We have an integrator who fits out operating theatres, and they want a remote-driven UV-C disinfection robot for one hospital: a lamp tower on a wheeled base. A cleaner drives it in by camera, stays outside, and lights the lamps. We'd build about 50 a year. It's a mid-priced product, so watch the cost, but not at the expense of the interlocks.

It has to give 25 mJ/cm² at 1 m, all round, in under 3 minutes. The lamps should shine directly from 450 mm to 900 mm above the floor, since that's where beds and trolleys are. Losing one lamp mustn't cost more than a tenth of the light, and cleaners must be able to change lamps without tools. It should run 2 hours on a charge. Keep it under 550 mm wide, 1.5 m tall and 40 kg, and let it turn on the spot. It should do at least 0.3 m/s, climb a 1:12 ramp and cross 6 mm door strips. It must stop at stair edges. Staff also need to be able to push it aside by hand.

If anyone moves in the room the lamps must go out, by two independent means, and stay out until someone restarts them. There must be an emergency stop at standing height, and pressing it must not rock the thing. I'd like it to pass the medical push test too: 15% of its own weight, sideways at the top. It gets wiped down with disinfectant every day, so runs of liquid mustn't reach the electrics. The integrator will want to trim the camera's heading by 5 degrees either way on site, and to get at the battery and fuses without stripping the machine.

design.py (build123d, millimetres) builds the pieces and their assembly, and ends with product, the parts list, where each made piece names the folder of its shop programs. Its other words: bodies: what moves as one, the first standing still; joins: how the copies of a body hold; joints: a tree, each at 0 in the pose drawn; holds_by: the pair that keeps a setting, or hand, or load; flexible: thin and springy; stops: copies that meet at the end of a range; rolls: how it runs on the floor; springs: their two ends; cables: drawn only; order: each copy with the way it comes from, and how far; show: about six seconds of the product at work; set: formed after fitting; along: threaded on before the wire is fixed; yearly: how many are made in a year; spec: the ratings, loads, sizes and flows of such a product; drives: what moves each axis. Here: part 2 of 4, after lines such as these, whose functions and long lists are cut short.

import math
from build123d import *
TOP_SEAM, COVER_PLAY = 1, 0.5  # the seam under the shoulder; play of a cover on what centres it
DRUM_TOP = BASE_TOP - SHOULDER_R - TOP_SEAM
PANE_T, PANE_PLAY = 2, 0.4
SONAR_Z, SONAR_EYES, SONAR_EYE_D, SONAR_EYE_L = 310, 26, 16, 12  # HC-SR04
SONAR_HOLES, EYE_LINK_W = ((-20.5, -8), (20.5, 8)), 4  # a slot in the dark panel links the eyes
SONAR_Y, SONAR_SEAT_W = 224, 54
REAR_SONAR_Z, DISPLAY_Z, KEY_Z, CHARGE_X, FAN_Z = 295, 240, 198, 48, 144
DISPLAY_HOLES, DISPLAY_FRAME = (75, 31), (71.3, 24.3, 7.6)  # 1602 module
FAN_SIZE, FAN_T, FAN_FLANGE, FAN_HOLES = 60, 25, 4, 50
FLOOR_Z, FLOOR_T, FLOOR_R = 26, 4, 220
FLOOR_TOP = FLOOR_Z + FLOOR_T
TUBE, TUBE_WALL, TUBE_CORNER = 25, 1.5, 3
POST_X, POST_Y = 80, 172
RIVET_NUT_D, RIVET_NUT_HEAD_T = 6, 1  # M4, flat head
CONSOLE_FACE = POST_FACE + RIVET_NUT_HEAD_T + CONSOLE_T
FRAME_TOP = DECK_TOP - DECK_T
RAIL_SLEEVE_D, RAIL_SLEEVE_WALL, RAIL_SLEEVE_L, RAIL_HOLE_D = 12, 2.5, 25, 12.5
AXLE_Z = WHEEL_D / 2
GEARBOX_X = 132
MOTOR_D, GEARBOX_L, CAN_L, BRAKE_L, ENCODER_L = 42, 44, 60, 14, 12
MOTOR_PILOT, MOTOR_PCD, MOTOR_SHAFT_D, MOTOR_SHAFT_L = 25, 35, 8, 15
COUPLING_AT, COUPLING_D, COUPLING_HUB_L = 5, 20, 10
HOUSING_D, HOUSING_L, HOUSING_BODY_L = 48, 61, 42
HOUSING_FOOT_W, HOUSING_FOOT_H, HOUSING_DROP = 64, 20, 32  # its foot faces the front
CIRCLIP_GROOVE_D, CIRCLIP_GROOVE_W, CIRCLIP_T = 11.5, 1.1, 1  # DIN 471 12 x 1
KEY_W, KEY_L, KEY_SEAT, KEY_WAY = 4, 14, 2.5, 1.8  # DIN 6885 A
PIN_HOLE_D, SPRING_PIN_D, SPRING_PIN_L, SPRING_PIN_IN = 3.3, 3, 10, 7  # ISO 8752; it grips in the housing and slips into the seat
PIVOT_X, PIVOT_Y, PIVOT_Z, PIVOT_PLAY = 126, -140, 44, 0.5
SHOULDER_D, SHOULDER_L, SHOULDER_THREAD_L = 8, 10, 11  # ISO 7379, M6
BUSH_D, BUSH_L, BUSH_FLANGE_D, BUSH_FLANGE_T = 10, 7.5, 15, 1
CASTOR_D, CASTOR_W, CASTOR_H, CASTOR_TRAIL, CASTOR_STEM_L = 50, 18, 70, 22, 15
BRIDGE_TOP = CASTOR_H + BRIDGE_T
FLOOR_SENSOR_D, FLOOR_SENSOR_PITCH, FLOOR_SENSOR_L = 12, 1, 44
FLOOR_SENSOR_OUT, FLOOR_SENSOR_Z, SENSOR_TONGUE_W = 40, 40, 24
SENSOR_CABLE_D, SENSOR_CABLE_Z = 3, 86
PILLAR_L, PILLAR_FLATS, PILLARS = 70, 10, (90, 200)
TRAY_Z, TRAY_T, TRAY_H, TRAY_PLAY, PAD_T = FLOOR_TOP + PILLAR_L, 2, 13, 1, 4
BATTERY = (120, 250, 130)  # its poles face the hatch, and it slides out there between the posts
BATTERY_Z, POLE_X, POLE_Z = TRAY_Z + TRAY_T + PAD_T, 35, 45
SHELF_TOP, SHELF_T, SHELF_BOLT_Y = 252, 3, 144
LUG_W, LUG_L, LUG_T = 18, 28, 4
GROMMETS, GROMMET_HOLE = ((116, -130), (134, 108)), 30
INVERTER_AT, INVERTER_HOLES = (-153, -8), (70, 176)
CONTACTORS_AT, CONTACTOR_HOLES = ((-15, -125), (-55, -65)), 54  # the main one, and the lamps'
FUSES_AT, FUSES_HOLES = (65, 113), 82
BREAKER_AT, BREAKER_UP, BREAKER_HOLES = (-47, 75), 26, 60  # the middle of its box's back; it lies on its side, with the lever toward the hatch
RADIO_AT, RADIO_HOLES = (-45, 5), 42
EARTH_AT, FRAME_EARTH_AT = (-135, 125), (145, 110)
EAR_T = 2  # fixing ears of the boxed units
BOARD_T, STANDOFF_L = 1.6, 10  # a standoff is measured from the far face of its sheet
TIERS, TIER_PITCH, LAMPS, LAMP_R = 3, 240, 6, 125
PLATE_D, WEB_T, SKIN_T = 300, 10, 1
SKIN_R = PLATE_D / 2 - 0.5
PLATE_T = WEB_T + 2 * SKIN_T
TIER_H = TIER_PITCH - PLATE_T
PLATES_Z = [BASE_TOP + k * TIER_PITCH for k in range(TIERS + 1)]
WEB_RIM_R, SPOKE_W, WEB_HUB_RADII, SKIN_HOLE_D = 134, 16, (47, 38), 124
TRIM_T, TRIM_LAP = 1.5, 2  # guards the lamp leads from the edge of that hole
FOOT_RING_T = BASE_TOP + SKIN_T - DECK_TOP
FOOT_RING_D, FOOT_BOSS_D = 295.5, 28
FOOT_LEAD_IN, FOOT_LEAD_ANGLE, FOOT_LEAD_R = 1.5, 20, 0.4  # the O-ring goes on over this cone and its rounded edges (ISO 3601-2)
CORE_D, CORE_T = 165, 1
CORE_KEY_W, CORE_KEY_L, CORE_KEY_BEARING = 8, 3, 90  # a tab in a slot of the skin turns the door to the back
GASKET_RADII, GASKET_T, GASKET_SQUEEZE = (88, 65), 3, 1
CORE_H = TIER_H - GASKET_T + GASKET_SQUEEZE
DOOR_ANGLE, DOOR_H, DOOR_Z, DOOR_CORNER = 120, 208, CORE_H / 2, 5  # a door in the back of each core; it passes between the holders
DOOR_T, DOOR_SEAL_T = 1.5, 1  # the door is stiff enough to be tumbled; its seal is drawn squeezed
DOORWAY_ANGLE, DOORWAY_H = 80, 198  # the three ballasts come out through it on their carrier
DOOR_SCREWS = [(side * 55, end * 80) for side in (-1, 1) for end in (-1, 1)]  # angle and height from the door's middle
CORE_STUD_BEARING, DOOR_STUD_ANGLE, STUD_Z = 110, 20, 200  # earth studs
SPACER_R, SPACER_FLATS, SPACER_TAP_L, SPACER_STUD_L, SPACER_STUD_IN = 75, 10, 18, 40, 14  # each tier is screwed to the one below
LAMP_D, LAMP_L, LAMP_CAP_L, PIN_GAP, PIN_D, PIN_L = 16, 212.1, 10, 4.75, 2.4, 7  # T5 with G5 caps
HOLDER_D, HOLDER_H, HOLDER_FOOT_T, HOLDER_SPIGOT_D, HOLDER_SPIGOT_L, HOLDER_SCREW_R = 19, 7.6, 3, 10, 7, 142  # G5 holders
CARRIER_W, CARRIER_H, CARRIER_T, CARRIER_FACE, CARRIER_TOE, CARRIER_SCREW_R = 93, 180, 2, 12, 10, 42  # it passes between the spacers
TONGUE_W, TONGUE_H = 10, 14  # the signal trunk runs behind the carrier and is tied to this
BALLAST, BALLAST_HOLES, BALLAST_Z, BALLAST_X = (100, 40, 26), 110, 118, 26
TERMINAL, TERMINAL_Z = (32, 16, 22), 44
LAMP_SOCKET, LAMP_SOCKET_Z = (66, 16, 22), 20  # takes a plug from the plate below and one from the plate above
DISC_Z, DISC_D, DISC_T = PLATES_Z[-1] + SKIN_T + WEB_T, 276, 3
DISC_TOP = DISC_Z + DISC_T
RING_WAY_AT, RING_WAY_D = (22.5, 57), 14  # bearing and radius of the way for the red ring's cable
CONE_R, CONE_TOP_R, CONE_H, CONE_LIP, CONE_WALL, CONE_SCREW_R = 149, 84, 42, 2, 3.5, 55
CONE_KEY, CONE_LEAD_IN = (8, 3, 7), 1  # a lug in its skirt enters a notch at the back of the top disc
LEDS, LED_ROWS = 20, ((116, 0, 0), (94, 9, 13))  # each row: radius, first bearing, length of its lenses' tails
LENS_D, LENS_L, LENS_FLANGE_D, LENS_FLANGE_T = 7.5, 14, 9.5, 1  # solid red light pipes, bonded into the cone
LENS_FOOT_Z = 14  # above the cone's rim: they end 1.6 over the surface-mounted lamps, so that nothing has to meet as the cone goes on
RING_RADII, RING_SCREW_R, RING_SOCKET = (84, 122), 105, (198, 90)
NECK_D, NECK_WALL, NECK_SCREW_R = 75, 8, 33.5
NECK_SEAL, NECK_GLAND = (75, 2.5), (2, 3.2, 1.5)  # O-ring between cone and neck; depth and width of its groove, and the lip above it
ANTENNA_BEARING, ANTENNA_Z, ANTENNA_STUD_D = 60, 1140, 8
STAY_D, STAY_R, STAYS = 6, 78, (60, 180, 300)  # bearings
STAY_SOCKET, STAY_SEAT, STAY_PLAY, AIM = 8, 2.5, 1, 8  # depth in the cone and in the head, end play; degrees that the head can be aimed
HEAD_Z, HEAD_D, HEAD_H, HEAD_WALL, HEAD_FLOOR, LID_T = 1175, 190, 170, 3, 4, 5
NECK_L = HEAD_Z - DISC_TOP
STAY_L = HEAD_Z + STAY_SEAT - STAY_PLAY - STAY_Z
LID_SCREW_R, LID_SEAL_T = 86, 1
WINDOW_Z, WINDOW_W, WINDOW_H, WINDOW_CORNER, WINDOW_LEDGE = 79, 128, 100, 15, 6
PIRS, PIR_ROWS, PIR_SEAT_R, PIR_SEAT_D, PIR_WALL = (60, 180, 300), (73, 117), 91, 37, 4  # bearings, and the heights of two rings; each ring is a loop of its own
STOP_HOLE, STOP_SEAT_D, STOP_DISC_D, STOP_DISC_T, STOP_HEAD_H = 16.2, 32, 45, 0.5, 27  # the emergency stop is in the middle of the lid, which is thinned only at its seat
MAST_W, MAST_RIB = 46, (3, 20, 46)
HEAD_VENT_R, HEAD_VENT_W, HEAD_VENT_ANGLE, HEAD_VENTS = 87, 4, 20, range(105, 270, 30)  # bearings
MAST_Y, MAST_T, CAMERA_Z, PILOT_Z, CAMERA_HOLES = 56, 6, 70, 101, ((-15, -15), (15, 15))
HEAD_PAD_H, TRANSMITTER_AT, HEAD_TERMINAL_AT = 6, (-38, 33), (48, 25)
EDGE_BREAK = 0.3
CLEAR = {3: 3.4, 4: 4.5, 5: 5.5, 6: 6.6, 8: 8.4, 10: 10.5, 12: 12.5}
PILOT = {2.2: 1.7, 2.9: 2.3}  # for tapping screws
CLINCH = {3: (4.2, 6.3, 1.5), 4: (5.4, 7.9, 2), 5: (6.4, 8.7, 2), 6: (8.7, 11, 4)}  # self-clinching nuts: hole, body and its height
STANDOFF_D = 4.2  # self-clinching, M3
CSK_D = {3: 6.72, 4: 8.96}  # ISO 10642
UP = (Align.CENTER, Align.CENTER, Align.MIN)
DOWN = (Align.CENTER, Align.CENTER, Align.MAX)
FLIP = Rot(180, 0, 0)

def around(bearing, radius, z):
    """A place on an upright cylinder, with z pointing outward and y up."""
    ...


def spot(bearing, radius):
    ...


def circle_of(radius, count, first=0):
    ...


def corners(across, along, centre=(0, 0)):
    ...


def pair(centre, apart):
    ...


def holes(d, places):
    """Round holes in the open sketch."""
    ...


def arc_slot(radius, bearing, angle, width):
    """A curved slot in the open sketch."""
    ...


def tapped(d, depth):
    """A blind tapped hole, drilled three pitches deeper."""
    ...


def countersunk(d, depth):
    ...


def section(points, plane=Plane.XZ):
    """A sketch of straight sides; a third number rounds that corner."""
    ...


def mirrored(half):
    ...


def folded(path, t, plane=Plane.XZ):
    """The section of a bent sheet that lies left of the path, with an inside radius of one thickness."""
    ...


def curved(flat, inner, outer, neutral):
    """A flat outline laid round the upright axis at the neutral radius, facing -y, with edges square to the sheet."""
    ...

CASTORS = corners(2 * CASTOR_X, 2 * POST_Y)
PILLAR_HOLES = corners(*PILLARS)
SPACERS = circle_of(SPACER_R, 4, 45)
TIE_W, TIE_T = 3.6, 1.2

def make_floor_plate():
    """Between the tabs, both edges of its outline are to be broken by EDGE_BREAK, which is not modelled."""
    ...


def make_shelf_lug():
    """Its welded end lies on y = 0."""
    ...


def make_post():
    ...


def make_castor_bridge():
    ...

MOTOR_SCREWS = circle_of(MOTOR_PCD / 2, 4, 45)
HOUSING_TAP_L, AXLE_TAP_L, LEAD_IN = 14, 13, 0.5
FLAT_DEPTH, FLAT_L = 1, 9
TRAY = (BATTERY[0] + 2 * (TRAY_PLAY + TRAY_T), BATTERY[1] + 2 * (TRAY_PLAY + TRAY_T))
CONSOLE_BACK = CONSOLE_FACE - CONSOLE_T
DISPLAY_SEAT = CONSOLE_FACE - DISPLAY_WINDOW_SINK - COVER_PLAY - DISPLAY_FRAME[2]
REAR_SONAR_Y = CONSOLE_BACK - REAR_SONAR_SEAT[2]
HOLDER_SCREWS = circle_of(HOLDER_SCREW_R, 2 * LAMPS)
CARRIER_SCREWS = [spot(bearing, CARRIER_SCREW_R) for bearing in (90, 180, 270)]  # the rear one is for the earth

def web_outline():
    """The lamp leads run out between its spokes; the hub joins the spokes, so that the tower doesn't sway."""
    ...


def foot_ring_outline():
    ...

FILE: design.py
def foot_lead_in():
    """Radius, height and corner radius at both ends of the cone, from the seal's seat to the upper face."""
    seat = FOOT_RING_D / 2
    return [(seat, FOOT_RING_T - FOOT_LEAD_IN, FOOT_LEAD_R), (seat - FOOT_LEAD_IN * math.tan(math.radians(FOOT_LEAD_ANGLE)), FOOT_RING_T, FOOT_LEAD_R)]


def make_foot_ring():
    with BuildPart() as ring:
        extrude(foot_ring_outline(), FOOT_RING_T)
        revolve(section([(0, 0), (FOOT_RING_D / 2, 0), *foot_lead_in(), (0, FOOT_RING_T)]), mode=Mode.INTERSECT)
    return ring.part


def make_plate_web():
    with BuildPart() as web:
        extrude(web_outline(), WEB_T)
        with Locations(*SPACERS):
            Hole(CLEAR[6] / 2)
        with Locations(*HOLDER_SCREWS):
            Hole(3 / 2)
        with Locations(*CARRIER_SCREWS):
            Hole(4 / 2)
    return web.part


def make_plate_skin():
    """Its chamfered face looks toward the tubes."""
    with BuildPart() as skin:
        with BuildSketch():
            Circle(SKIN_R)
            Circle(SKIN_HOLE_D / 2, mode=Mode.SUBTRACT)
            holes(CLEAR[6], SPACERS)
            holes(HOLDER_SPIGOT_D + 0.5, circle_of(LAMP_R, LAMPS))
            holes(CLEAR[3], circle_of(HOLDER_SCREW_R, LAMPS))
            with Locations(*[Rot(0, 0, CORE_KEY_BEARING - turn) * Pos(0, (CORE_T - CORE_D) / 2) for turn in (0, 90)]):  # the middle tier's skins are turned
                Rectangle(CORE_KEY_W + 2 * PANE_PLAY, CORE_T + 2 * PANE_PLAY, mode=Mode.SUBTRACT)
        extrude(amount=SKIN_T)
        chamfer(skin.faces().sort_by(Axis.Z)[-1].outer_wire().edges(), EDGE_BREAK)
    return skin.part


def make_mirror_core():
    with BuildPart() as core:
        with Locations((0, 0, -CORE_KEY_L)):
            Cylinder(CORE_D / 2, CORE_KEY_L + CORE_H, rotation=(0, 0, 90), align=UP)
            Hole(CORE_D / 2 - CORE_T)
        with BuildSketch():
            Circle(CORE_D)
            with Locations(Rot(0, 0, CORE_KEY_BEARING)):
                Rectangle(CORE_KEY_W, CORE_D, align=(Align.CENTER, Align.MAX), mode=Mode.SUBTRACT)
        extrude(amount=-CORE_KEY_L, mode=Mode.SUBTRACT)  # all but the key
        with BuildSketch(Plane.XZ.rotated((0, 0, 90 - DOORWAY_ANGLE / 2))):
            with Locations((CORE_D / 2, DOOR_Z)):
                Rectangle(4 * CORE_T, DOORWAY_H)
        revolve(revolution_arc=DOORWAY_ANGLE, mode=Mode.SUBTRACT)
        with Locations(*[around(180 + angle, CORE_D / 2, DOOR_Z + z) for angle, z in DOOR_SCREWS]):
            Hole(CLINCH[3][0] / 2, 2 * CORE_T)
        with Locations(around(CORE_STUD_BEARING, CORE_D / 2, STUD_Z)):
            Hole(4 / 2, 2 * CORE_T)
    return core.part


DOOR_R = CORE_D / 2 + DOOR_SEAL_T + DOOR_T


def make_core_door():
    with BuildPart() as door:
        with BuildSketch(Plane.XZ.rotated((0, 0, -90 - DOOR_ANGLE / 2))):
            with Locations((DOOR_R - DOOR_T / 2, 0)):
                Rectangle(DOOR_T, DOOR_H)
        revolve(revolution_arc=DOOR_ANGLE)
        fillet(door.edges().group_by(SortBy.LENGTH)[0], DOOR_CORNER)
        with Locations(*[around(angle, DOOR_R, z) for angle, z in DOOR_SCREWS]):
            Hole(CLEAR[3] / 2, 2 * DOOR_T)
        with Locations(around(DOOR_STUD_ANGLE, DOOR_R, STUD_Z - DOOR_Z)):
            Hole(4 / 2, 2 * DOOR_T)
    return door.part


def make_door_seal():
    """Silicone foam, stuck to the door; it closes round the doorway."""
    with BuildPart() as seal:
        with BuildSketch(Plane.XZ.rotated((0, 0, -90 - DOOR_ANGLE / 2))):
            with Locations((CORE_D / 2 + DOOR_SEAL_T / 2, 0)):
                Rectangle(DOOR_SEAL_T, DOOR_H)
        revolve(revolution_arc=DOOR_ANGLE)
        fillet(seal.edges().group_by(SortBy.LENGTH)[0], DOOR_CORNER)
        with BuildSketch(Plane.XZ.rotated((0, 0, -90 - DOORWAY_ANGLE / 2))):
            with Locations((CORE_D / 2, 0)):
                Rectangle(4 * DOOR_SEAL_T, DOORWAY_H)
        revolve(revolution_arc=DOORWAY_ANGLE, mode=Mode.SUBTRACT)
        with Locations(*[around(angle, DOOR_R, z) for angle, z in DOOR_SCREWS]):
            Hole(CLEAR[3] / 2, 2 * (DOOR_T + DOOR_SEAL_T))
    return seal.part


def make_core_gasket():
    """Silicone foam: it takes up the core's length, and keeps the light off the wires."""
    with BuildPart() as gasket:
        with BuildSketch():
            Circle(GASKET_RADII[0])
            Circle(GASKET_RADII[1], mode=Mode.SUBTRACT)
            holes(SPACER_FLATS + 2, SPACERS)
        extrude(amount=-GASKET_T)
    return gasket.part


def make_spacer():
    with BuildPart() as spacer:
        with BuildSketch():
            RegularPolygon(SPACER_FLATS / 2, 6, major_radius=False)
        extrude(amount=TIER_H)
        with Locations(Pos(0, 0, TIER_H), FLIP):
            tapped(6, SPACER_TAP_L)
    return spacer.part


CARRIER_PATH = [(-CARRIER_TOE, 0), (CARRIER_FACE + CARRIER_T, 0), (CARRIER_FACE + CARRIER_T, CARRIER_H)]
CARRIER_NUTS = [(0, LAMP_SOCKET_Z), (0, TERMINAL_Z), *[(x, BALLAST_Z + end * BALLAST_HOLES / 2) for x in (0, -BALLAST_X, BALLAST_X) for end in (-1, 1)]]
CARRIER_WAYS, CARRIER_WAY_D = pair((0, TERMINAL_Z), 2 * BALLAST_X), 12


def make_ballast_carrier():
    with BuildPart() as carrier:
        extrude(folded(CARRIER_PATH, CARRIER_T, Plane.YZ), CARRIER_W / 2, both=True)
        with Locations((0, CARRIER_FACE, CARRIER_H)):
            Box(TONGUE_W, CARRIER_T, TONGUE_H, align=(Align.CENTER, Align.MIN, Align.MIN))
        with GridLocations(2 * CARRIER_SCREW_R, 0, 2, 1):
            Hole(CLEAR[4] / 2)
        with Locations(Plane.XZ):
            with Locations(*CARRIER_NUTS):
                Hole(CLINCH[3][0] / 2)
            with Locations(*CARRIER_WAYS):
                Hole(CARRIER_WAY_D / 2)
    return carrier.part


# ---------------------------------------------------------------- cone, neck and head

NECK_SCREWS, CONE_SCREWS, RING_SCREWS = circle_of(NECK_SCREW_R, 4), circle_of(CONE_SCREW_R, 4), circle_of(RING_SCREW_R, 4)
LID_SCREWS, RING_WAY = circle_of(LID_SCREW_R, 4, 45), spot(*RING_WAY_AT)
LENS_SEATS = [[Rot(0, 0, first + k * 360 / LEDS) * Pos(0, -radius, LENS_FOOT_Z + tail + LENS_FLANGE_T) for k in range(LEDS)] for radius, first, tail in LED_ROWS]
NECK_TAP_L = 11


def make_top_disc():
    with BuildPart() as disc:
        with BuildSketch():
            Circle(DISC_D / 2)
            Circle(GROMMET_HOLE / 2, mode=Mode.SUBTRACT)
            with Locations((0, DISC_D / 2)):
                RectangleRounded(CONE_KEY[0] + 2 * COVER_PLAY, 2 * CONE_KEY[1], COVER_PLAY, mode=Mode.SUBTRACT)
            holes(CLEAR[6], SPACERS)
            holes(CLEAR[4], NECK_SCREWS)
            holes(RING_WAY_D, [RING_WAY])
            holes(CLINCH[4][0], CONE_SCREWS)
            holes(STANDOFF_D, RING_SCREWS)
        extrude(amount=DISC_T)
    return disc.part


def make_ring_board():
    with BuildPart() as board:
        with BuildSketch():
            Circle(RING_RADII[1])
            Circle(RING_RADII[0], mode=Mode.SUBTRACT)
            holes(3.2, RING_SCREWS)
        extrude(amount=BOARD_T)
    return board.part


STAY_HOLE_D, STAY_PLACES = STAY_D + 0.4, [spot(bearing, STAY_R) for bearing in STAYS]


def make_cone():
    """Its top sheds liquid: every hole in it is closed by a lens, a stay, a flush screw or the neck's seal."""
    bore, skirt, gland = NECK_D / 2 + COVER_PLAY, DISC_D / 2 + COVER_PLAY, NECK_D / 2 + NECK_GLAND[0]
    under = CONE_LIP + (CONE_R - skirt) * (CONE_H - CONE_LIP) / (CONE_R - CONE_TOP_R) - CONE_WALL
    lip, collar = CONE_H - NECK_GLAND[2], gland + CONE_WALL
    seat = lip - NECK_GLAND[1]
    with BuildPart() as cone:
        revolve(section([(skirt, CONE_LEAD_IN), (skirt + CONE_LEAD_IN, 0), (CONE_R, 0), (CONE_R, CONE_LIP), (CONE_TOP_R, CONE_H, 6), (bore, CONE_H), (bore, lip), (gland, lip), (gland, seat), (bore, seat),
                         (bore, seat - CONE_WALL), (collar, seat - CONE_WALL), (collar, CONE_H - CONE_WALL), (CONE_TOP_R, CONE_H - CONE_WALL), (skirt, under)]))
        with Locations((0, skirt)):
            Box(CONE_KEY[0], 2 * CONE_KEY[1], CONE_KEY[2], align=UP)
        with Locations(*[(*p, CONE_H - 1) for p in STAY_PLACES]):
            Cylinder(STAY_D / 2 + 2.5, STAY_SOCKET + 2, align=DOWN)
        with Locations(*[(*p, CONE_H) for p in STAY_PLACES]):
            Hole(STAY_HOLE_D / 2, STAY_SOCKET)
        with Locations(*[(*p, CONE_H) for p in CONE_SCREWS]):
            Cylinder(6.5, CONE_H - DISC_T, align=DOWN)
            countersunk(4, CONE_H)
        with Locations(*LENS_SEATS[0], *LENS_SEATS[1]):
            Cylinder(LENS_FLANGE_D / 2 + 1, LENS_L, align=UP)
            Hole(LENS_D / 2 + 0.15)
        revolve(section([(0, CONE_H), (CONE_TOP_R, CONE_H, 6), (CONE_R, CONE_LIP), (CONE_R, 0), (0, 0)]), mode=Mode.INTERSECT)  # the lenses' bosses end at the surface
    return cone.part


def make_neck():
    with BuildPart() as neck:
        Cylinder(NECK_D / 2, NECK_L, align=UP)
        Hole(NECK_D / 2 - NECK_WALL)
        chamfer(neck.edges().filter_by(GeomType.CIRCLE), LEAD_IN)
        with Locations(Pos(0, 0, NECK_L), FLIP):
            with Locations(*NECK_SCREWS):
                tapped(4, NECK_TAP_L)
        with Locations(around(ANTENNA_BEARING, NECK_D / 2, ANTENNA_Z - DISC_TOP)):
            Hole(ANTENNA_STUD_D / 2, 2 * NECK_WALL)
    return neck.part


def make_clear_stay():
    with BuildPart() as stay:
        Cylinder(STAY_D / 2, STAY_L, align=UP)
    return stay.part


HEAD_R, BODY_H = HEAD_D / 2, HEAD_H - LID_T - LID_SEAL_T
WINDOW_R = HEAD_R - PANE_T
HEAD_PADS = [*pair(TRANSMITTER_AT, RADIO_HOLES), HEAD_TERMINAL_AT]


def window_outline(more=0):
    with BuildSketch() as flat:
        RectangleRounded(WINDOW_W + 2 * more, WINDOW_H + 2 * more, WINDOW_CORNER + more)
    return flat.sketch


def make_head_body():
    neutral, pilot = WINDOW_R + PANE_T / 2, NECK_D / 2 - NECK_WALL - COVER_PLAY
    with BuildPart() as head:
        Cylinder(HEAD_R, BODY_H, rotation=(0, 0, 135), align=UP)
        fillet(head.edges().sort_by(Axis.Z)[0], 2)
        with Locations((0, 0, HEAD_FLOOR)):
            Cylinder(HEAD_R - HEAD_WALL, BODY_H, rotation=(0, 0, 135), align=UP, mode=Mode.SUBTRACT)
        with Locations((0, 0, WINDOW_Z)):
            add(curved(window_outline(3), WINDOW_R - 2.5, WINDOW_R, neutral))
            add(curved(window_outline(PANE_PLAY), WINDOW_R, HEAD_R + 1, neutral), mode=Mode.SUBTRACT)
            add(curved(window_outline(-WINDOW_LEDGE), WINDOW_R - 5, HEAD_R + 1, neutral), mode=Mode.SUBTRACT)
        with Locations(*[around(bearing, PIR_SEAT_R, z) for z in PIR_ROWS for bearing in PIRS]):
            with Locations((0, 0, -PIR_WALL)):
                Cylinder(PIR_SEAT_D / 2 + 2, PIR_WALL + 1.5, align=UP)
            Cone(PIR_SEAT_D / 2 - 2, PIR_SEAT_D / 2 + 0.5, 5, align=UP, mode=Mode.SUBTRACT)
            Hole(24.4 / 2, 2 * PIR_WALL)
        with Locations(*[(*p, BODY_H) for p in LID_SCREWS]):
            Cylinder(7, 14, align=DOWN)
            Hole(4 / 2, 9)  # heat-set insert
        with Locations((0, -MAST_Y, HEAD_FLOOR)):  # mast for the camera and the pilot lamp
            Box(MAST_W, MAST_T, PILOT_Z + 6, align=(Align.CENTER, Align.MIN, Align.MIN))
            with GridLocations(MAST_W - MAST_RIB[0], 0, 2, 1):
                Box(*MAST_RIB, align=(Align.CENTER, Align.MIN, Align.MIN))
        with Locations(around(0, MAST_Y, CAMERA_Z)):
            Hole(7, 2 * MAST_T)
            with Locations(*CAMERA_HOLES):
                Hole(PILOT[2.2] / 2, 2 * MAST_T)
            with Locations((0, PILOT_Z - CAMERA_Z)):
                Hole(5.2 / 2, 2 * MAST_T)
        with Locations(*[(*p, HEAD_FLOOR + HEAD_PAD_H) for p in HEAD_PADS]):
            Cylinder(7, HEAD_PAD_H, align=DOWN)
            Hole(PILOT[2.9] / 2, HEAD_PAD_H + 2.5)
        Cylinder(pilot, 4, align=DOWN)
        chamfer(head.edges().sort_by(Axis.Z)[0], 1)
        with BuildSketch():
            for bearing in STAYS:
                arc_slot(STAY_R, bearing, 2 * AIM, STAY_HOLE_D)
        extrude(amount=STAY_SEAT, mode=Mode.SUBTRACT)
        with BuildSketch():
            Circle(pilot - 3)
            for bearing in range(0, 360, 90):
                arc_slot(NECK_SCREW_R, bearing, 2 * AIM, CLEAR[4])  # the camera's aim
            for bearing in HEAD_VENTS:
                arc_slot(HEAD_VENT_R, bearing, HEAD_VENT_ANGLE, HEAD_VENT_W)
        extrude(amount=HEAD_FLOOR, both=True, mode=Mode.SUBTRACT)
    return head.part


def make_lid_seal():
    """It lies on the body's rim and on the bosses of the lid's screws."""
    with BuildPart() as seal:
        with BuildSketch():
            Circle(HEAD_R)
            Circle(HEAD_R - HEAD_WALL, mode=Mode.SUBTRACT)
            with Locations(*LID_SCREWS):
                Circle(7)
            holes(CLEAR[3], LID_SCREWS)
        extrude(amount=LID_SEAL_T)
    return seal.part


def make_head_lid():
    spigot = HEAD_R - HEAD_WALL - COVER_PLAY
    with BuildPart() as lid:
        Cylinder(HEAD_R, LID_T, align=UP)
        fillet(lid.edges().sort_by(Axis.Z)[-1], 3)
        with BuildSketch():
            Circle(spigot)
            Circle(spigot - 2.5, mode=Mode.SUBTRACT)
            holes(16, LID_SCREWS)
        extrude(amount=-4)
        Cylinder(STOP_SEAT_D / 2, LID_T - HEAD_WALL, align=UP, mode=Mode.SUBTRACT)
        Hole(STOP_HOLE / 2)
        with Locations(*[(*p, LID_T) for p in LID_SCREWS]):
            countersunk(3, 2 * LID_T)
    return lid.part


def make_head_window():
    return curved(window_outline(), WINDOW_R, HEAD_R, WINDOW_R + PANE_T / 2)


# ---------------------------------------------------------------- standard parts

def make_screw(d, length, head):
    """The head is "cap", "button", "countersunk" or "tapping"."""
    r, tip = d / 2, 0.1 * d
    shank = [(0, -length), (r - tip, -length), (r, tip - length)]
    with BuildPart() as screw:
        if head == "cap":
            top, wide = d, {4: 3.5, 5: 4.25, 6: 5}[d]
            revolve(section([*shank, (r, 0), (wide, 0), (wide, top - tip), (wide - tip, top), (0, top)]))
        elif head == "button":
            top, wide = 0.55 * d, {3: 2.85, 4: 3.8, 5: 4.75, 6: 5.25}[d]
            revolve(section([*shank, (r, 0), (wide, 0), (wide, 0.15 * top), (0.85 * wide, 0.55 * top), (0.45 * wide, top), (0, top)]))
        elif head == "countersunk":
            top = 0
            revolve(section([*shank, (r, r - CSK_D[d] / 2), (CSK_D[d] / 2, 0), (0, 0)]))
        else:
            top = 0.83 * d
            revolve(section([(0, -length), (0.1 * d, -length), (r, 0.8 * d - length), (r, 0), (0.95 * d, 0), (0.95 * d, 0.55 * top), (0.6 * d, top), (0, top)]))
        with BuildSketch(Plane.XY.offset(top)):
            RegularPolygon(0.3 * d, 6, major_radius=False)
        extrude(amount=-0.35 * d, mode=Mode.SUBTRACT)
    return screw.part


def make_set_screw():
    with BuildPart() as screw:
        revolve(section([(0, -5), (1.55, -5), (2, -4.5), (2, 0), (0, 0)]))
        with BuildSketch():
            RegularPolygon(1, 6, major_radius=False)
        extrude(amount=-2, mode=Mode.SUBTRACT)
    return screw.part


def make_nut(d, flats, height, insert=0):
    with BuildPart() as nut:
        with BuildSketch():
            RegularPolygon(flats / 2, 6, major_radius=False)
        extrude(amount=height)
        if insert:
            Cylinder(0.47 * flats, height + insert, align=UP)
        Hole(d / 2)
    return nut.part


def make_ring(bore, outside, height, align=UP):
    with BuildPart() as ring:
        Cylinder(outside / 2, height, align=align)
        Hole(bore / 2)
    return ring.part


def make_pin(d, length, align=UP):
    with BuildPart() as pin:
        Cylinder(d / 2, length, align=align)
        chamfer(pin.edges().filter_by(GeomType.CIRCLE), 0.1 * d)
    return pin.part


PILLAR_TAP_L = 14


def make_pillar():
    with BuildPart() as pillar:
        with BuildSketch():
            RegularPolygon(PILLAR_FLATS / 2, 6, major_radius=False, rotation=30)
        extrude(amount=PILLAR_L)
        with Locations((0, 0, 0), (0, 0, PILLAR_L)):
            Hole(6 / 2, PILLAR_TAP_L)
    return pillar.part


def make_shoulder_screw():
    neck, tip = 4.6 / 2, -SHOULDER_THREAD_L
    with BuildPart() as screw:
        revolve(section([(0, tip), (2.4, tip), (3, tip + 0.6), (3, -2.6), (neck, -2.6), (neck, 0), (SHOULDER_D / 2 - 0.01, 0), (SHOULDER_D / 2 - 0.01, SHOULDER_L),
                         (6.5, SHOULDER_L), (6.5, SHOULDER_L + 5.5, 0.5), (0, SHOULDER_L + 5.5)]))
        with BuildSketch(Plane.XY.offset(SHOULDER_L + 5.5)):
            RegularPolygon(4 / 2, 6, major_radius=False)
        extrude(amount=-3.3, mode=Mode.SUBTRACT)
    return screw.part


def make_bush():
    with BuildPart() as bush:
        Cylinder(BUSH_D / 2, BUSH_L - BUSH_FLANGE_T, align=DOWN)
        chamfer(bush.edges().sort_by(Axis.Z)[0], 0.4)
        Cylinder(BUSH_FLANGE_D / 2, BUSH_FLANGE_T, align=UP)
        Hole(SHOULDER_D / 2 + 0.03)
    return bush.part


def make_o_ring(bore, cord):
    with BuildPart() as ring:
        Torus((bore + cord) / 2, cord / 2)
    return ring.part


def make_edge_trim():
    """An angle strip bent round the inside of a skin's hole; its flange lies on z = 0."""
    edge = SKIN_HOLE_D / 2
    with BuildPart() as trim:
        revolve(section([(edge, 0), (edge + TRIM_LAP, 0), (edge + TRIM_LAP, TRIM_T), (edge - TRIM_T, TRIM_T, 1), (edge - TRIM_T, -SKIN_T, 0.7), (edge, -SKIN_T)]))
    return trim.part


def make_spring_pin():
    with BuildPart() as pin:
        Cylinder(SPRING_PIN_D / 2, SPRING_PIN_L, align=DOWN)
        chamfer(pin.edges().filter_by(GeomType.CIRCLE), 0.3)
        Hole(SPRING_PIN_D / 2 - 0.6)
        with Locations((0, -SPRING_PIN_D / 2)):
            Box(0.36, SPRING_PIN_D, SPRING_PIN_L, align=DOWN, mode=Mode.SUBTRACT)
    return pin.part


def make_clinch_nut(d):
    hole, body, height = CLINCH[d]
    with BuildPart() as nut:
        Cylinder(body / 2, height, align=UP)
        Cylinder(hole / 2, 0.9, align=DOWN)
        Hole(d / 2)
    return nut.part


def make_stud():
    """Self-clinching; its head sinks flush into the sheet."""
    with BuildPart() as stud:
        Cylinder(4 / 2, 10, align=UP)
        chamfer(stud.edges().sort_by(Axis.Z)[-1], 0.45)
    return stud.part


RIVET_NUT_L, RIVET_NUT_NECK = 8, 3


def make_rivet_nut():
    """As set, with its neck folded into a collar behind the wall."""
    with BuildPart() as nut:
        Cylinder(9 / 2, RIVET_NUT_HEAD_T, align=UP)
        Cylinder(RIVET_NUT_D / 2, RIVET_NUT_L, align=DOWN)
        with Locations((0, 0, -TUBE_WALL)):
            Cylinder(9 / 2, RIVET_NUT_NECK - TUBE_WALL, align=DOWN)
        Hole(4 / 2)
        Hole(4.7 / 2, RIVET_NUT_NECK)
    return nut.part


def make_circlip():
    with BuildPart() as clip:
        with BuildSketch():
            with Locations((0, 0.35)):
                Circle(7.2)
            with Locations((0, -7)):
                Rectangle(10, 7)
            Circle(CIRCLIP_GROOVE_D / 2 + 3.3, mode=Mode.INTERSECT)
            Circle(CIRCLIP_GROOVE_D / 2, mode=Mode.SUBTRACT)
            Rectangle(3.3, 10, align=(Align.CENTER, Align.MAX), mode=Mode.SUBTRACT)
            holes(1.7, pair((0, -6.5), 6.7))
        extrude(amount=-CIRCLIP_T)
    return clip.part


def make_key():
    with BuildPart() as key:
        with BuildSketch():
            SlotOverall(KEY_L, KEY_W, rotation=90)
        extrude(amount=KEY_W)
    return key.part


def make_grommet(hole, sheet):
    seat = hole / 2
    bore, tip = seat - 1, -sheet - 3
    with BuildPart() as grommet:
        revolve(section([(bore, 1.5, 0.8), (seat + 2, 1.5), (seat + 2, 0), (seat, 0), (seat, -sheet), (seat + 0.4, -sheet), (seat - 0.4, tip), (bore, tip)]))
        with PolarLocations(seat, round(0.4 * hole)):
            Box(6, 2, -tip, align=DOWN, mode=Mode.SUBTRACT)  # slits between the fingers
    return grommet.part


TAG_T, LOCK_WASHER_T = 0.8, 0.9
TAG_HOLE, TAG_RING, TAG_SLEEVE, TAG_REACH = 4.3, 8, 4.3, 17  # the last is from the stud to the sleeve's end


def make_earth_tag():
    """The wire leaves toward +x."""
    with BuildPart() as tag:
        Cylinder(TAG_RING / 2, TAG_T, align=UP)
        Box(TAG_REACH - 8, TAG_SLEEVE / 2, TAG_T, align=(Align.MIN, Align.CENTER, Align.MIN))
        with Locations(around(90, TAG_REACH, TAG_SLEEVE / 2 + 0.1)):
            Cylinder(TAG_SLEEVE / 2, 10, align=DOWN)
        Hole(TAG_HOLE / 2)
    return tag.part


def make_cable_tie(across, along):
    """Drawn tight round a bundle of that size, with its tail cut off."""
    with BuildPart() as tie:
        with BuildSketch():
            RectangleRounded(across + 2 * TIE_T, along + 2 * TIE_T, 0.6 + TIE_T)
            RectangleRounded(across, along, 0.6, mode=Mode.SUBTRACT)
        extrude(amount=TIE_W / 2, both=True)
        with Locations((-across / 2, along / 2)):
            Box(4.6, 6.4, 6.4, align=(Align.MAX, Align.MAX, Align.CENTER))
    return tie.part


# ---------------------------------------------------------------- bought units: drive and castors

MOTOR_L = GEARBOX_L + CAN_L + BRAKE_L + ENCODER_L
MOTOR_TAP_L, MOTOR_PLUG_R = 9, 26


def make_gear_motor():
    r, can = MOTOR_D / 2, -GEARBOX_L - CAN_L
    with BuildPart() as motor:
        revolve(section([(0, 2.5), (MOTOR_PILOT / 2 - 0.02, 2.5), (MOTOR_PILOT / 2 - 0.02, 0), (r, 0), (r, -GEARBOX_L), (r - 0.5, -GEARBOX_L),
                         (r - 0.5, can, 1.5), (r - 2, can), (r - 2, -MOTOR_L, 1), (0, -MOTOR_L)]))
        with Locations((0, 0, 1 - MOTOR_L)):
            Box(20, MOTOR_PLUG_R, ENCODER_L - 2, align=(Align.CENTER, Align.MIN, Align.MIN))  # eight-way plug
        with Locations(*MOTOR_SCREWS):
            Hole(4 / 2, MOTOR_TAP_L)
        Cylinder(MOTOR_SHAFT_D / 2 + 0.05, 16, mode=Mode.SUBTRACT)
    return motor.part


def make_motor_shaft():
    with BuildPart() as shaft:
        with Locations((0, 0, MOTOR_SHAFT_L)):
            Cylinder(MOTOR_SHAFT_D / 2, MOTOR_SHAFT_L + 8, align=DOWN)
            with Locations((0, MOTOR_SHAFT_D - FLAT_DEPTH)):
                Box(MOTOR_SHAFT_D, MOTOR_SHAFT_D, 11, align=DOWN, mode=Mode.SUBTRACT)
    return shaft.part


def sectors(first, angle, count, height):
    """Jaws or legs of the coupling, from z = 0."""
    for k in range(count):
        with BuildSketch(Plane.XZ.rotated((0, 0, first + k * 360 / count - angle / 2))) as jaw:
            with Locations((COUPLING_D / 2, 0)):
                Rectangle(4.5, height, align=(Align.MAX, Align.MIN))
        revolve(jaw.sketch, revolution_arc=angle)


def make_coupling_hub(bore, jaws_at):
    with BuildPart() as hub:
        Cylinder(COUPLING_D / 2, COUPLING_HUB_L, align=DOWN)
        sectors(jaws_at, 50, 2, COUPLING_HUB_L - 1)
        Hole(bore / 2)
        with Locations(around(180, 0, -COUPLING_HUB_L / 2)):
            Cylinder(4 / 2, COUPLING_D, align=UP, mode=Mode.SUBTRACT)
    return hub.part


def make_coupling_spider():
    with BuildPart() as spider:
        Cylinder(COUPLING_D / 2 - 4.4, COUPLING_HUB_L, align=UP)
        sectors(45, 40, 4, COUPLING_HUB_L)
        Hole(3)
    return spider.part


CASTOR_AXLE = (CASTOR_TRAIL, 0, CASTOR_D / 2 - CASTOR_H)


def make_castor_head():
    with BuildPart() as head:
        revolve(section([(0, CASTOR_STEM_L), (4, CASTOR_STEM_L), (5, CASTOR_STEM_L - 1), (5, 0), (18, 0, 2), (18, -4), (6, -4), (6, -6.4), (8.5, -6.4), (8.5, -8.4), (0, -8.4)]))
    return head.part

def make_castor_fork():
    with BuildPart() as fork:
        with Locations((0, 0, -4.2)):
            Cylinder(18, 2, align=DOWN)
        with BuildSketch(Plane.XZ.offset(11), Plane.XZ.offset(-13)):
            Polygon((-12, -4.2), (CASTOR_TRAIL - 6, CASTOR_AXLE[2] - 5), (CASTOR_TRAIL + 8, CASTOR_AXLE[2]), (12, -4.2), align=None)
            with Locations(CASTOR_AXLE[::2]):
                Circle(8.2)
        extrude(amount=2)
        with Locations(Location(CASTOR_AXLE, (90, 0, 0))):
            Cylinder(5, 31)
            Cylinder(5, 22, mode=Mode.SUBTRACT)
            Cylinder(3, 22)
        Hole(6.1, 8)
    return fork.part


def make_castor_wheel():
    with BuildPart() as wheel:
        with Locations(Location(CASTOR_AXLE, (90, 0, 0))):
            Cylinder(CASTOR_D / 2, CASTOR_W)
            fillet(wheel.edges().filter_by(GeomType.CIRCLE), 3.5)
            Cylinder(18.5, CASTOR_W, mode=Mode.SUBTRACT)
            Cylinder(18.5, CASTOR_W / 2)
            Cylinder(7, 21.6)
            Hole(3.1)
    return wheel.part


def make_floor_sensor():
    with BuildPart() as sensor:
        Cylinder(FLOOR_SENSOR_D / 2, FLOOR_SENSOR_L, align=UP)
        chamfer(sensor.edges().filter_by(GeomType.CIRCLE), 0.6)
        Hole(FLOOR_SENSOR_D / 2 - 1.5, 0.5)  # window
    return sensor.part


# ---------------------------------------------------------------- bought units: power and control

POLE_BOSS, POLE_L, MAIN_FUSE, MAIN_FUSE_H = 2, 10, 22, 18
POLE_SEAT = BATTERY[1] / 2 + POLE_BOSS


def make_battery():
    with BuildPart() as battery:
        Box(*BATTERY, align=UP)
        fillet(battery.edges().filter_by(Axis.Z), 8)
        with Locations(around(180, POLE_SEAT, POLE_Z)):
            with GridLocations(2 * POLE_X, 0, 2, 1):
                Cylinder(8, POLE_BOSS, align=DOWN)
                Cylinder(6 / 2, POLE_L, align=UP)
    return battery.part


def make_main_fuse():
    with BuildPart() as fuse:
        Box(MAIN_FUSE, MAIN_FUSE, MAIN_FUSE_H, align=UP)
        fillet(fuse.edges().filter_by(Axis.Z), 3)
        Hole(6 / 2, POLE_L + 2)
    return fuse.part


def make_isolator():
    with BuildPart() as isolator:
        add(make_main_fuse())
        with Locations((0, 0, MAIN_FUSE_H)):
            Cylinder(MAIN_FUSE / 2 - 1, 3, align=UP)
            Box(5, MAIN_FUSE - 4, 11, align=UP)  # knob
    return isolator.part


def make_battery_strap():
    height = TRAY_T + PAD_T + BATTERY[2]

    def loop(more):
        return section(mirrored([(TRAY[1] / 2 + more, -more, 2 * TRAY_T + more), (TRAY[1] / 2 + more, TRAY_H + 2), (BATTERY[1] / 2 + more, height + more)]), Plane.YZ)

    with BuildPart() as strap:
        extrude(loop(1.5), 25 / 2, both=True)
        extrude(loop(0), 25, both=True, mode=Mode.SUBTRACT)
    return strap.part


def boxed(size, ears, places, hole):
    """A case with flat fixing ears, on z = 0."""
    with BuildPart() as case:
        Box(*size, align=UP)
        fillet(case.edges().filter_by(Axis.Z), 2)
        with BuildSketch():
            RectangleRounded(*ears, 2)
            holes(hole, places)
        extrude(amount=EAR_T)
    return case.part


INVERTER, CONTACTOR, FUSES, RADIO = (95, 160, 55), (40, 40, 32), (70, 50, 28), (32, 44, 14)
INVERTER_STUDS, INVERTER_STUD_Z, INVERTER_OUT_Z = (-17, 18), 21, 36


def make_inverter():
    with BuildPart() as inverter:
        add(boxed(INVERTER, (INVERTER[0] - 6, INVERTER_HOLES[1] + 14), corners(*INVERTER_HOLES), CLEAR[4]))
        with Locations((0, 0, INVERTER[2])):
            with GridLocations(9, 0, 9, 1):
                Box(4, INVERTER[1] - 10, 3, align=DOWN, mode=Mode.SUBTRACT)  # cooling ribs
        with Locations(*[Pos(x, 0) * around(0, INVERTER[1] / 2, INVERTER_STUD_Z) for x in INVERTER_STUDS]):
            Cylinder(4, 12, align=UP)
        with Locations((INVERTER_STUDS[0], INVERTER[1] / 2, INVERTER_OUT_Z)):
            Box(24, 12, 20)  # outlet
    return inverter.part


def make_contactor():
    with BuildPart() as contactor:
        add(boxed(CONTACTOR, (CONTACTOR_HOLES + 12, 16), pair((0, 0), CONTACTOR_HOLES), CLEAR[4]))
        with Locations(*[(*p, CONTACTOR[2]) for p in pair((0, 0), 20)]):
            Cylinder(5, 8, align=UP)
    return contactor.part


def make_fuse_block():
    with BuildPart() as block:
        add(boxed(FUSES, (FUSES_HOLES + 12, 16), pair((0, 0), FUSES_HOLES), CLEAR[4]))
        with Locations((-14, 12, FUSES[2])):
            with GridLocations(12, 0, 3, 1):
                Box(5, 16, 7, align=UP)  # blade fuses
    return block.part


BREAKER, BREAKER_NOSE, BREAKER_DEEP, BREAKER_LEVER = (85, 36, 50), 45, 70, 6  # DIN 43880, two modules
DIN_RAIL, DIN_WEB, DIN_T, DIN_RECESS, DIN_CATCH = (35, 7.5), 27, 1, 5, 0.6  # EN 60715 top-hat rail, and the breaker's grip on it
BOX, BOX_BASE_H, BOX_WALL, BOX_FLOOR, BOX_SCREWS = (130, 45, 57), 34, 1.5, 2, pair((0, -14), 116)
GLAND_D, GLAND_L, GLAND_IN_Z, GLAND_OUT_X, MAINS_D = 15, 16, 25, -55, 6  # M12: one in an end wall, one in the back
STOP_RIB, STOP_RIB_X, STOP_PLAY = (1.5, 3.5, 14), 24, 0.1  # the box's ribs keep the breaker from sliding along the rail
BREAKER_BACK = BOX_FLOOR + DIN_RAIL[1] - DIN_RECESS


def make_breaker():
    """Its back lies on z = 0; two catches close behind the rail's flanges."""
    with BuildPart() as breaker:
        Box(*BREAKER, align=UP)
        Box(BREAKER_NOSE, BREAKER[1], BREAKER_DEEP, align=UP)
        Box(DIN_RAIL[0] - 2 * DIN_CATCH, BREAKER[1], DIN_RECESS, align=UP, mode=Mode.SUBTRACT)
        with Locations((0, 0, DIN_RECESS)):
            Box(DIN_RAIL[0] + 0.2, BREAKER[1], DIN_T + 0.1, align=DOWN, mode=Mode.SUBTRACT)
        with Locations((-8, 0, BREAKER_DEEP)):
            Box(8, 30, BREAKER_LEVER, align=UP)
        with Locations((14, 9, BREAKER_DEEP)):
            Box(6, 10, 1.5, align=UP)  # test button
    return breaker.part


def box_shell(height, opening):
    """Half of the box, open upward (1) or downward (-1)."""
    with BuildPart() as shell:
        Box(*BOX[:2], height, align=UP)
        fillet(shell.edges().filter_by(Axis.Z), 3)
        with BuildSketch(Plane.XY.offset(opening * BOX_FLOOR)):
            RectangleRounded(BOX[0] - 2 * BOX_WALL, BOX[1] - 2 * BOX_WALL, 3 - BOX_WALL)
        extrude(amount=height, mode=Mode.SUBTRACT)
    return shell.part


def make_breaker_box():
    with BuildPart() as box:
        add(box_shell(BOX_BASE_H, 1))
        with Locations((0, 0, BOX_FLOOR + DIN_RAIL[1])):
            Box(DIN_RAIL[0], BREAKER[1] - 2, DIN_T, align=DOWN)
            Box(DIN_WEB, BREAKER[1] - 2, DIN_RAIL[1], align=DOWN)  # the rail is drawn solid
        with GridLocations(2 * STOP_RIB_X, BREAKER[1] + 2 * STOP_PLAY + STOP_RIB[1], 2, 2):
            Box(*STOP_RIB, align=UP)
        with Locations(*[(*p, BOX[2] - BOX_FLOOR) for p in BOX_SCREWS]):
            Cylinder(3.5, BOX[2] - 2 * BOX_FLOOR, align=DOWN)
            Hole(PILOT[2.9] / 2, 10)
        with Locations(around(90, BOX[0] / 2, GLAND_IN_Z), Pos(GLAND_OUT_X, 0) * FLIP):
            Cylinder(GLAND_D / 2, GLAND_L, align=UP)
            with Locations((0, 0, GLAND_L)):
                Hole(MAINS_D / 2, GLAND_L + BOX_FLOOR)
        with GridLocations(BREAKER_HOLES, 0, 2, 1):
            Hole(CLEAR[4] / 2)
    return box.part


def make_breaker_cover():
    """It shuts in the terminals; only the breaker's nose stands through it."""
    with BuildPart() as cover:
        add(box_shell(BOX[2] - BOX_BASE_H, -1))
        Box(BREAKER_NOSE + COVER_PLAY, BREAKER[1] + COVER_PLAY, BOX[2], align=UP, mode=Mode.SUBTRACT)
        with Locations(*BOX_SCREWS):
            Hole(CLEAR[3] / 2)
    return cover.part


def make_radio():
    return boxed(RADIO, (RADIO_HOLES + 10, 14), pair((0, 0), RADIO_HOLES), CLEAR[3])


def make_sonar():
    with BuildPart() as sonar:
        Box(45, 20, BOARD_T, align=DOWN)
        with Locations((0, -6, -BOARD_T)):
            Box(12, 5, 5, align=DOWN)  # plug
        with Locations((0, -7.5)):
            with GridLocations(2.54, 0, 4, 1):
                Cylinder(0.8, 1.5, align=UP)  # its header's tails
        with BuildSketch():
            with Locations((0, 7.5)):
                SlotOverall(10.5, 4)  # crystal
        extrude(amount=3.5)
        with GridLocations(SONAR_EYES, 0, 2, 1):
            Cylinder(SONAR_EYE_D / 2, SONAR_EYE_L + 1, align=UP)
            with Locations((0, 0, SONAR_EYE_L + 1)):
                Hole(SONAR_EYE_D / 2 - 1.8, 1.5)
        with Locations(*SONAR_HOLES):
            Hole(1.2)
    return sonar.part


BARREL_D, BARREL_L, KEY_DEEP, CHARGE_DEEP, CHARGE_FRONT = 22, 13, 45, 12, 11.5
STOP_BARREL_D, STOP_BARREL_L, STOP_TRAVEL, STOP_DEEP = 16, 9.5, 4, 34
BARREL_SLOT = (10, 5, 2)


def make_switch_body(barrel, length, collar, bore, lug=False):
    """A panel operator, with its collar on z = 0. Collar and bore are each a diameter and a height."""
    with BuildPart() as body:
        Cylinder(collar[0] / 2, collar[1], align=UP)
        fillet(body.edges().sort_by(Axis.Z)[-1], 1.2)
        Cylinder(barrel / 2, length, align=DOWN)
        with Locations((0, 0, -length)):
            Box(*BARREL_SLOT, align=UP, mode=Mode.SUBTRACT)  # the contact block latches into it
        if lug:
            Box(2.8, 12.6, 2, align=(Align.CENTER, Align.MIN, Align.MAX))  # in the panel's notch, against turning
        with Locations((0, 0, collar[1])):
            Hole(bore[0] / 2, bore[1])
    return body.part


def make_contact_block(barrel_length, collar, block, deep):
    with BuildPart() as contacts:
        with Locations((0, 0, -barrel_length)):
            Box(collar, collar, 6, align=DOWN)
            Box(*BARREL_SLOT, align=UP)
            Box(*block, deep - barrel_length, align=DOWN)
    return contacts.part


def make_stop_head():
    with BuildPart() as head:
        revolve(section([(0, 4.2), (6.5, 4.2), (6.5, 13), (15, 13, 1.5), (15, STOP_HEAD_H, 7), (0, STOP_HEAD_H)]))
    return head.part


def make_switch_key():
    with BuildPart() as key:
        Cylinder(9.4, 10, align=UP)
        with BuildSketch(Plane.YZ):
            Rectangle(8, 24, align=(Align.CENTER, Align.MIN))
            with Locations((0, 42)):
                RectangleRounded(22, 24, 7, align=(Align.CENTER, Align.MAX))
        extrude(amount=1.5, both=True)
    return key.part


def make_charge_socket():
    """Its flange lies behind the panel, on z = 0. The contacts are sleeves, since the battery keeps them live."""
    with BuildPart() as socket:
        Cylinder(19 / 2, 2.5, align=DOWN)
        Cylinder(16 / 2, CHARGE_DEEP, align=DOWN)
        Cylinder(16 / 2, CHARGE_FRONT, align=UP)
        with Locations((0, 0, CHARGE_FRONT)):
            Hole(13.2 / 2, 1)
            with PolarLocations(3.8, 3):
                Hole(1.1, 9)
    return socket.part


def make_display():
    with BuildPart() as display:
        Box(80, 36, BOARD_T, align=DOWN)
        Box(*DISPLAY_FRAME, align=UP)
        with Locations((0, 0, DISPLAY_FRAME[2])):
            Box(64.5, 16, 0.6, align=DOWN, mode=Mode.SUBTRACT)
        with Locations((0, 0, -BOARD_T)):
            Box(48, 18, 9, align=DOWN)  # I2C board
        with GridLocations(*DISPLAY_HOLES, 2, 2):
            Hole(2.5 / 2)
    return display.part


def make_fan():
    with BuildPart() as fan:
        with BuildSketch(Plane.XY, Plane.XY.offset(FAN_FLANGE - FAN_T)):
            RectangleRounded(FAN_SIZE, FAN_SIZE, 4)
            holes(4.3, corners(FAN_HOLES, FAN_HOLES))
        extrude(amount=-FAN_FLANGE)
        Cylinder(59.5 / 2, FAN_T, align=DOWN)
        Hole(57 / 2)
        with Locations((0, 0, -FAN_T)):
            Cylinder(31 / 2, FAN_T - 2, align=UP)
            with PolarLocations(22, 3):
                Box(15, 3, 3, align=UP)  # struts
        with Locations((0, 0, -11)):
            with PolarLocations(20, 7):
                Box(13, 1, 17, rotation=(40, 0, 0))  # blades
    return fan.part


# ---------------------------------------------------------------- bought units: tower and head

def make_uv_lamp():
    with BuildPart() as lamp:
        with Locations((0, 0, LAMP_CAP_L)):
            Cylinder(LAMP_D / 2, LAMP_L - 2 * LAMP_CAP_L, align=UP)
    return lamp.part


def make_lamp_cap():
    with BuildPart() as cap:
        revolve(section([(0, 0), (LAMP_D / 2 - 1.5, 0), (LAMP_D / 2 - 0.3, 1.2), (LAMP_D / 2 - 0.3, LAMP_CAP_L), (0, LAMP_CAP_L)]))
        with GridLocations(0, PIN_GAP, 1, 2):
            Cylinder(PIN_D / 2, PIN_L, align=DOWN)
    return cap.part


def make_lamp_holder():
    """G5: the pins go in through the slot, and a quarter turn puts them on the contacts."""
    reach = HOLDER_SCREW_R - LAMP_R
    with BuildPart() as holder:
        Cylinder(HOLDER_D / 2, HOLDER_H, align=UP)
        Cylinder(HOLDER_SPIGOT_D / 2, HOLDER_SPIGOT_L, align=DOWN)
        with BuildSketch():
            with Locations((0, -reach / 2)):
                SlotCenterToCenter(reach, 8, rotation=90)
            holes(CLEAR[3], [(0, -reach)])
        extrude(amount=HOLDER_FOOT_T)
        with Locations((0, 0, HOLDER_H)):
            Hole((PIN_GAP + PIN_D) / 2 + 0.02, HOLDER_H)
            Box(HOLDER_D + 2, PIN_D + 0.5, HOLDER_H - 0.1, align=DOWN, mode=Mode.SUBTRACT)
    return holder.part


def make_ballast():
    return boxed(BALLAST, (BALLAST_HOLES + 10, 16), pair((0, 0), BALLAST_HOLES), CLEAR[3])


def make_terminal(size):
    with BuildPart() as block:
        Box(*size, align=UP)
        with Locations((0, 0, size[2])):
            CounterBoreHole(CLEAR[3] / 2, 3.5, size[2] - EAR_T)
    return block.part


def make_lens(tail):
    """A solid light pipe; its flange seats on z = 0."""
    with BuildPart() as lens:
        Cylinder(LENS_D / 2, LENS_L, align=UP)
        fillet(lens.edges().sort_by(Axis.Z)[-1], 3)
        Cylinder(LENS_FLANGE_D / 2, LENS_FLANGE_T, align=DOWN)
        Cylinder(LENS_D / 2, LENS_FLANGE_T + tail, align=DOWN)
    return lens.part


def make_pilot_lamp():
    with BuildPart() as led:
        revolve(section([(0, 0), (2.9, 0), (2.9, 1), (2.5, 1), (2.5, 8.6, 2.4), (0, 8.6)]))
        Box(3, 0.5, 4, align=DOWN)
    return led.part


PIR_L, ANTENNA_L = 22, 10


def make_motion_sensor():
    with BuildPart() as sensor:
        revolve(section([(0, -PIR_L), (12, -PIR_L), (12, 0), (15, 0), (15, 2, 1), (11.5, 2), (11.5, 14.5, 11.4), (0, 14.5)]))
    return sensor.part


def make_antenna():
    with BuildPart() as antenna:
        revolve(section([(0, -ANTENNA_L), (ANTENNA_STUD_D / 2, -ANTENNA_L), (ANTENNA_STUD_D / 2, 0), (10, 0), (10, 9, 4), (0, 9)]))
    return antenna.part


def make_camera():
    with BuildPart() as camera:
        Box(38, 38, 4, align=UP)
        Box(17, 17, 10, align=UP)
        Cylinder(7, 26, align=UP)
        with Locations((0, 0, 26)):
            Hole(5, 1)
        with Locations(*CAMERA_HOLES):
            Hole(1.2)
    return camera.part


# ---------------------------------------------------------------- places

SIDES = (1, -1)  # left (+x), then right
DRIVES = [Location(Plane((side * GEARBOX_X, 0, AXLE_Z), x_dir=(0, 0, -side), z_dir=(side, 0, 0))) for side in SIDES]
SEATS = [drive * around(0, HOUSING_DROP, HOUSING_BODY_L / 2) for drive in DRIVES]
PIVOTS = [Location(Plane((side * PIVOT_X, PIVOT_Y, PIVOT_Z), x_dir=(0, side, 0), z_dir=(side, 0, 0))) for side in SIDES]
ARM_AT = PIVOT_PLAY + BUSH_FLANGE_T
FLANKS = [Pos(0, 0, DRUM_TOP) * Rot(0, 0, 90 * side) for side in SIDES]
CASTOR_PLACES = [Pos(*p, CASTOR_H) * Rot(0, 0, 90) for p in CASTORS]  # front pair, rear pair; the wheels trail
BRIDGES = [Rot(0, 0, turn) * Pos(0, -POST_Y, CASTOR_H) for turn in (0, 180)]
FLOOR_SENSORS = [bridge * Pos(0, -FLOOR_SENSOR_OUT) for bridge in BRIDGES]
SENSOR_CABLE_Y = PILLARS[1] / 2 + PILLAR_FLATS / math.sqrt(3) + SENSOR_CABLE_D / 2
SENSOR_TIES = [Pos(x, y) * Rot(0, 0, 180 * (y < 0)) * Pos(0, SENSOR_CABLE_D / 2, SENSOR_CABLE_Z) * Rot(0, -45, 0) for x, y in PILLAR_HOLES]  # crosswise round cable and pillar
POSTS = [Pos(x, y, 0) * Rot(0, 0, 180 * (y > 0)) for x, y in corners(2 * POST_X, 2 * POST_Y)]
SHELF_Z = SHELF_TOP - SHELF_T
MINUS, PLUS = (Pos(x, 0) * around(180, POLE_SEAT, BATTERY_Z + POLE_Z) for x in (-POLE_X, POLE_X))
BREAKER_BOX = Pos(BREAKER_AT[0], 0) * around(180, BREAKER_AT[1], SHELF_TOP + BREAKER_UP)
RAIL_SLEEVE_Z = FRAME_TOP - TUBE_WALL - RAIL_SLEEVE_L
CONTROLLER_Z = SHELF_Z + STANDOFF_L
RING_Z = DISC_Z + STANDOFF_L
RING = Pos(0, 0, RING_Z) * Rot(0, 0, 180)
LAMP_BEARINGS = [[(k + tier % 2 / 2) * 360 / LAMPS for k in range(LAMPS)] for tier in range(TIERS)]  # the middle tier is turned half a step
SKINS = [Rot(0, 0, 90 * (tier % 2)) * place for tier in range(TIERS) for place in (Pos(0, 0, PLATES_Z[tier] + PLATE_T - SKIN_T), Pos(0, 0, PLATES_Z[tier + 1] + SKIN_T) * FLIP)]
TRIMS = [place for z in PLATES_Z[:-1] for place in (Pos(0, 0, z + PLATE_T), Pos(0, 0, z + TIER_PITCH) * FLIP)]
LOWER_HOLDERS = [Rot(0, 0, bearing) * Pos(0, -LAMP_R, PLATES_Z[tier] + PLATE_T) for tier in range(TIERS) for bearing in LAMP_BEARINGS[tier]]
HOLDERS = LOWER_HOLDERS + [p * Pos(0, 0, TIER_H) * Rot(0, 180, 0) for p in LOWER_HOLDERS]
LAMP_PLACES = [p * Pos(0, 0, HOLDER_H) for p in LOWER_HOLDERS]
CARRIERS = [Pos(0, 0, z + SKIN_T + WEB_T) * Rot(0, 0, 180) for z in PLATES_Z[:-1]]  # they face the doors
CARRIER_FRONT, CARRIER_BACK = Pos(0, CARRIER_FACE) * Rot(90, 0, 0), Pos(0, CARRIER_FACE + CARRIER_T) * Rot(-90, 0, 0)
BALLAST_SEATS = [Pos(0, CARRIER_FACE, BALLAST_Z) * Rot(90, 0, 90), *[Pos(x, CARRIER_FACE + CARRIER_T, BALLAST_Z) * Rot(-90, 0, 90) for x in (-BALLAST_X, BALLAST_X)]]
BALLASTS = [carrier * seat for carrier in CARRIERS for seat in BALLAST_SEATS]
TERMINALS = [*[carrier * Pos(0, 0, TERMINAL_Z) * CARRIER_FRONT for carrier in CARRIERS], Pos(*HEAD_TERMINAL_AT, HEAD_Z + HEAD_FLOOR + HEAD_PAD_H)]
LAMP_SOCKETS = [carrier * Pos(0, 0, LAMP_SOCKET_Z) * CARRIER_FRONT for carrier in CARRIERS]
TRANSMITTER = Pos(*TRANSMITTER_AT, HEAD_Z + HEAD_FLOOR + HEAD_PAD_H)
PIR_PLACES = [around(bearing, PIR_SEAT_R, HEAD_Z + z) for z in PIR_ROWS for bearing in PIRS]
CAMERA = around(0, MAST_Y, HEAD_Z + CAMERA_Z)
PILOT_LAMP = around(0, MAST_Y - MAST_T - 1, HEAD_Z + PILOT_Z)
ANTENNA = around(ANTENNA_BEARING, NECK_D / 2, ANTENNA_Z)
SONARS = [around(0, SONAR_Y, SONAR_Z), around(180, REAR_SONAR_Y, REAR_SONAR_Z)]
STOP = Pos(0, 0, HEAD_Z + HEAD_H + STOP_DISC_T)
KEY = around(180, CONSOLE_FACE, KEY_Z)
CHARGE = Pos(CHARGE_X, 0) * around(180, CONSOLE_BACK, KEY_Z)
DISPLAY = around(180, DISPLAY_SEAT, DISPLAY_Z)
FAN = around(180, CONSOLE_BACK, FAN_Z)  # it blows inward
CORES = [Pos(0, 0, z + PLATE_T) for z in PLATES_Z[:-1]]
DOORS = [core * Pos(0, 0, DOOR_Z) * Rot(0, 0, 180) for core in CORES]
DOOR_SCREW_PLACES = [door * around(angle, DOOR_R, z) for door in DOORS for angle, z in DOOR_SCREWS]
CORE_STUDS = [core * around(bearing, radius, STUD_Z) * FLIP for bearing, radius in ((CORE_STUD_BEARING, CORE_D / 2), (180 + DOOR_STUD_ANGLE, DOOR_R)) for core in CORES]
CORE_TAGS = [stud * Pos(0, 0, wall + 0.1) * Rot(0, 0, 90) for stud, wall in zip(CORE_STUDS, [CORE_T] * TIERS + [DOOR_T] * TIERS)]
PLATE_TAGS = [place * Pos(0, -CARRIER_SCREW_R) * turn * Rot(0, 0, 90)
              for place, turn in (*[(carrier, Rot(0, 0, 0)) for carrier in CARRIERS], (CARRIERS[-1] * Pos(0, 0, TIER_PITCH - WEB_T), Rot(0, 180, 0)))]
EARTH_TAGS = [Pos(*EARTH_AT, SHELF_TOP) * Rot(0, 0, -90), Pos(*FRAME_EARTH_AT, FLOOR_TOP) * Rot(0, 0, 180), *PLATE_TAGS, *CORE_TAGS]


def at(places, z):
    return [Pos(*p, z) for p in places]


def on_drives(z, turn=Rot(0, 0, 0)):
    return [drive * Pos(0, 0, z) * turn for drive in DRIVES]


def placed(part, places):
    return [part.moved(place) for place in places]


if __name__ == "__main__":
    m3x6, m4x8, m4x10, m4x12, m4x16, m6x12 = (make_screw(d, length, "button") for d, length in ((3, 6), (4, 8), (4, 10), (4, 12), (4, 16), (6, 12)))
    tapper, m3_clinch, m4_clinch = make_screw(2.2, 6.5, "tapping"), make_clinch_nut(3), make_clinch_nut(4)
    m6_lock_nut, sensor_nut = make_nut(6, 10, 5.2, 1.8), make_nut(FLOOR_SENSOR_D, 18, 6)
    assembly = Compound(children=[
        Pos(0, 0, FLOOR_Z) * make_floor_plate(),  # Floor plate-1
        *placed(make_castor_bridge(), BRIDGES),  # Castor bridge
        *placed(make_post(), [post * Pos(0, 0, BRIDGE_TOP) for post in POSTS]),  # Post
        *placed(make_shelf_lug(), [post * Pos(0, TUBE / 2, SHELF_Z - LUG_T) for post in POSTS]),  # Shelf lug
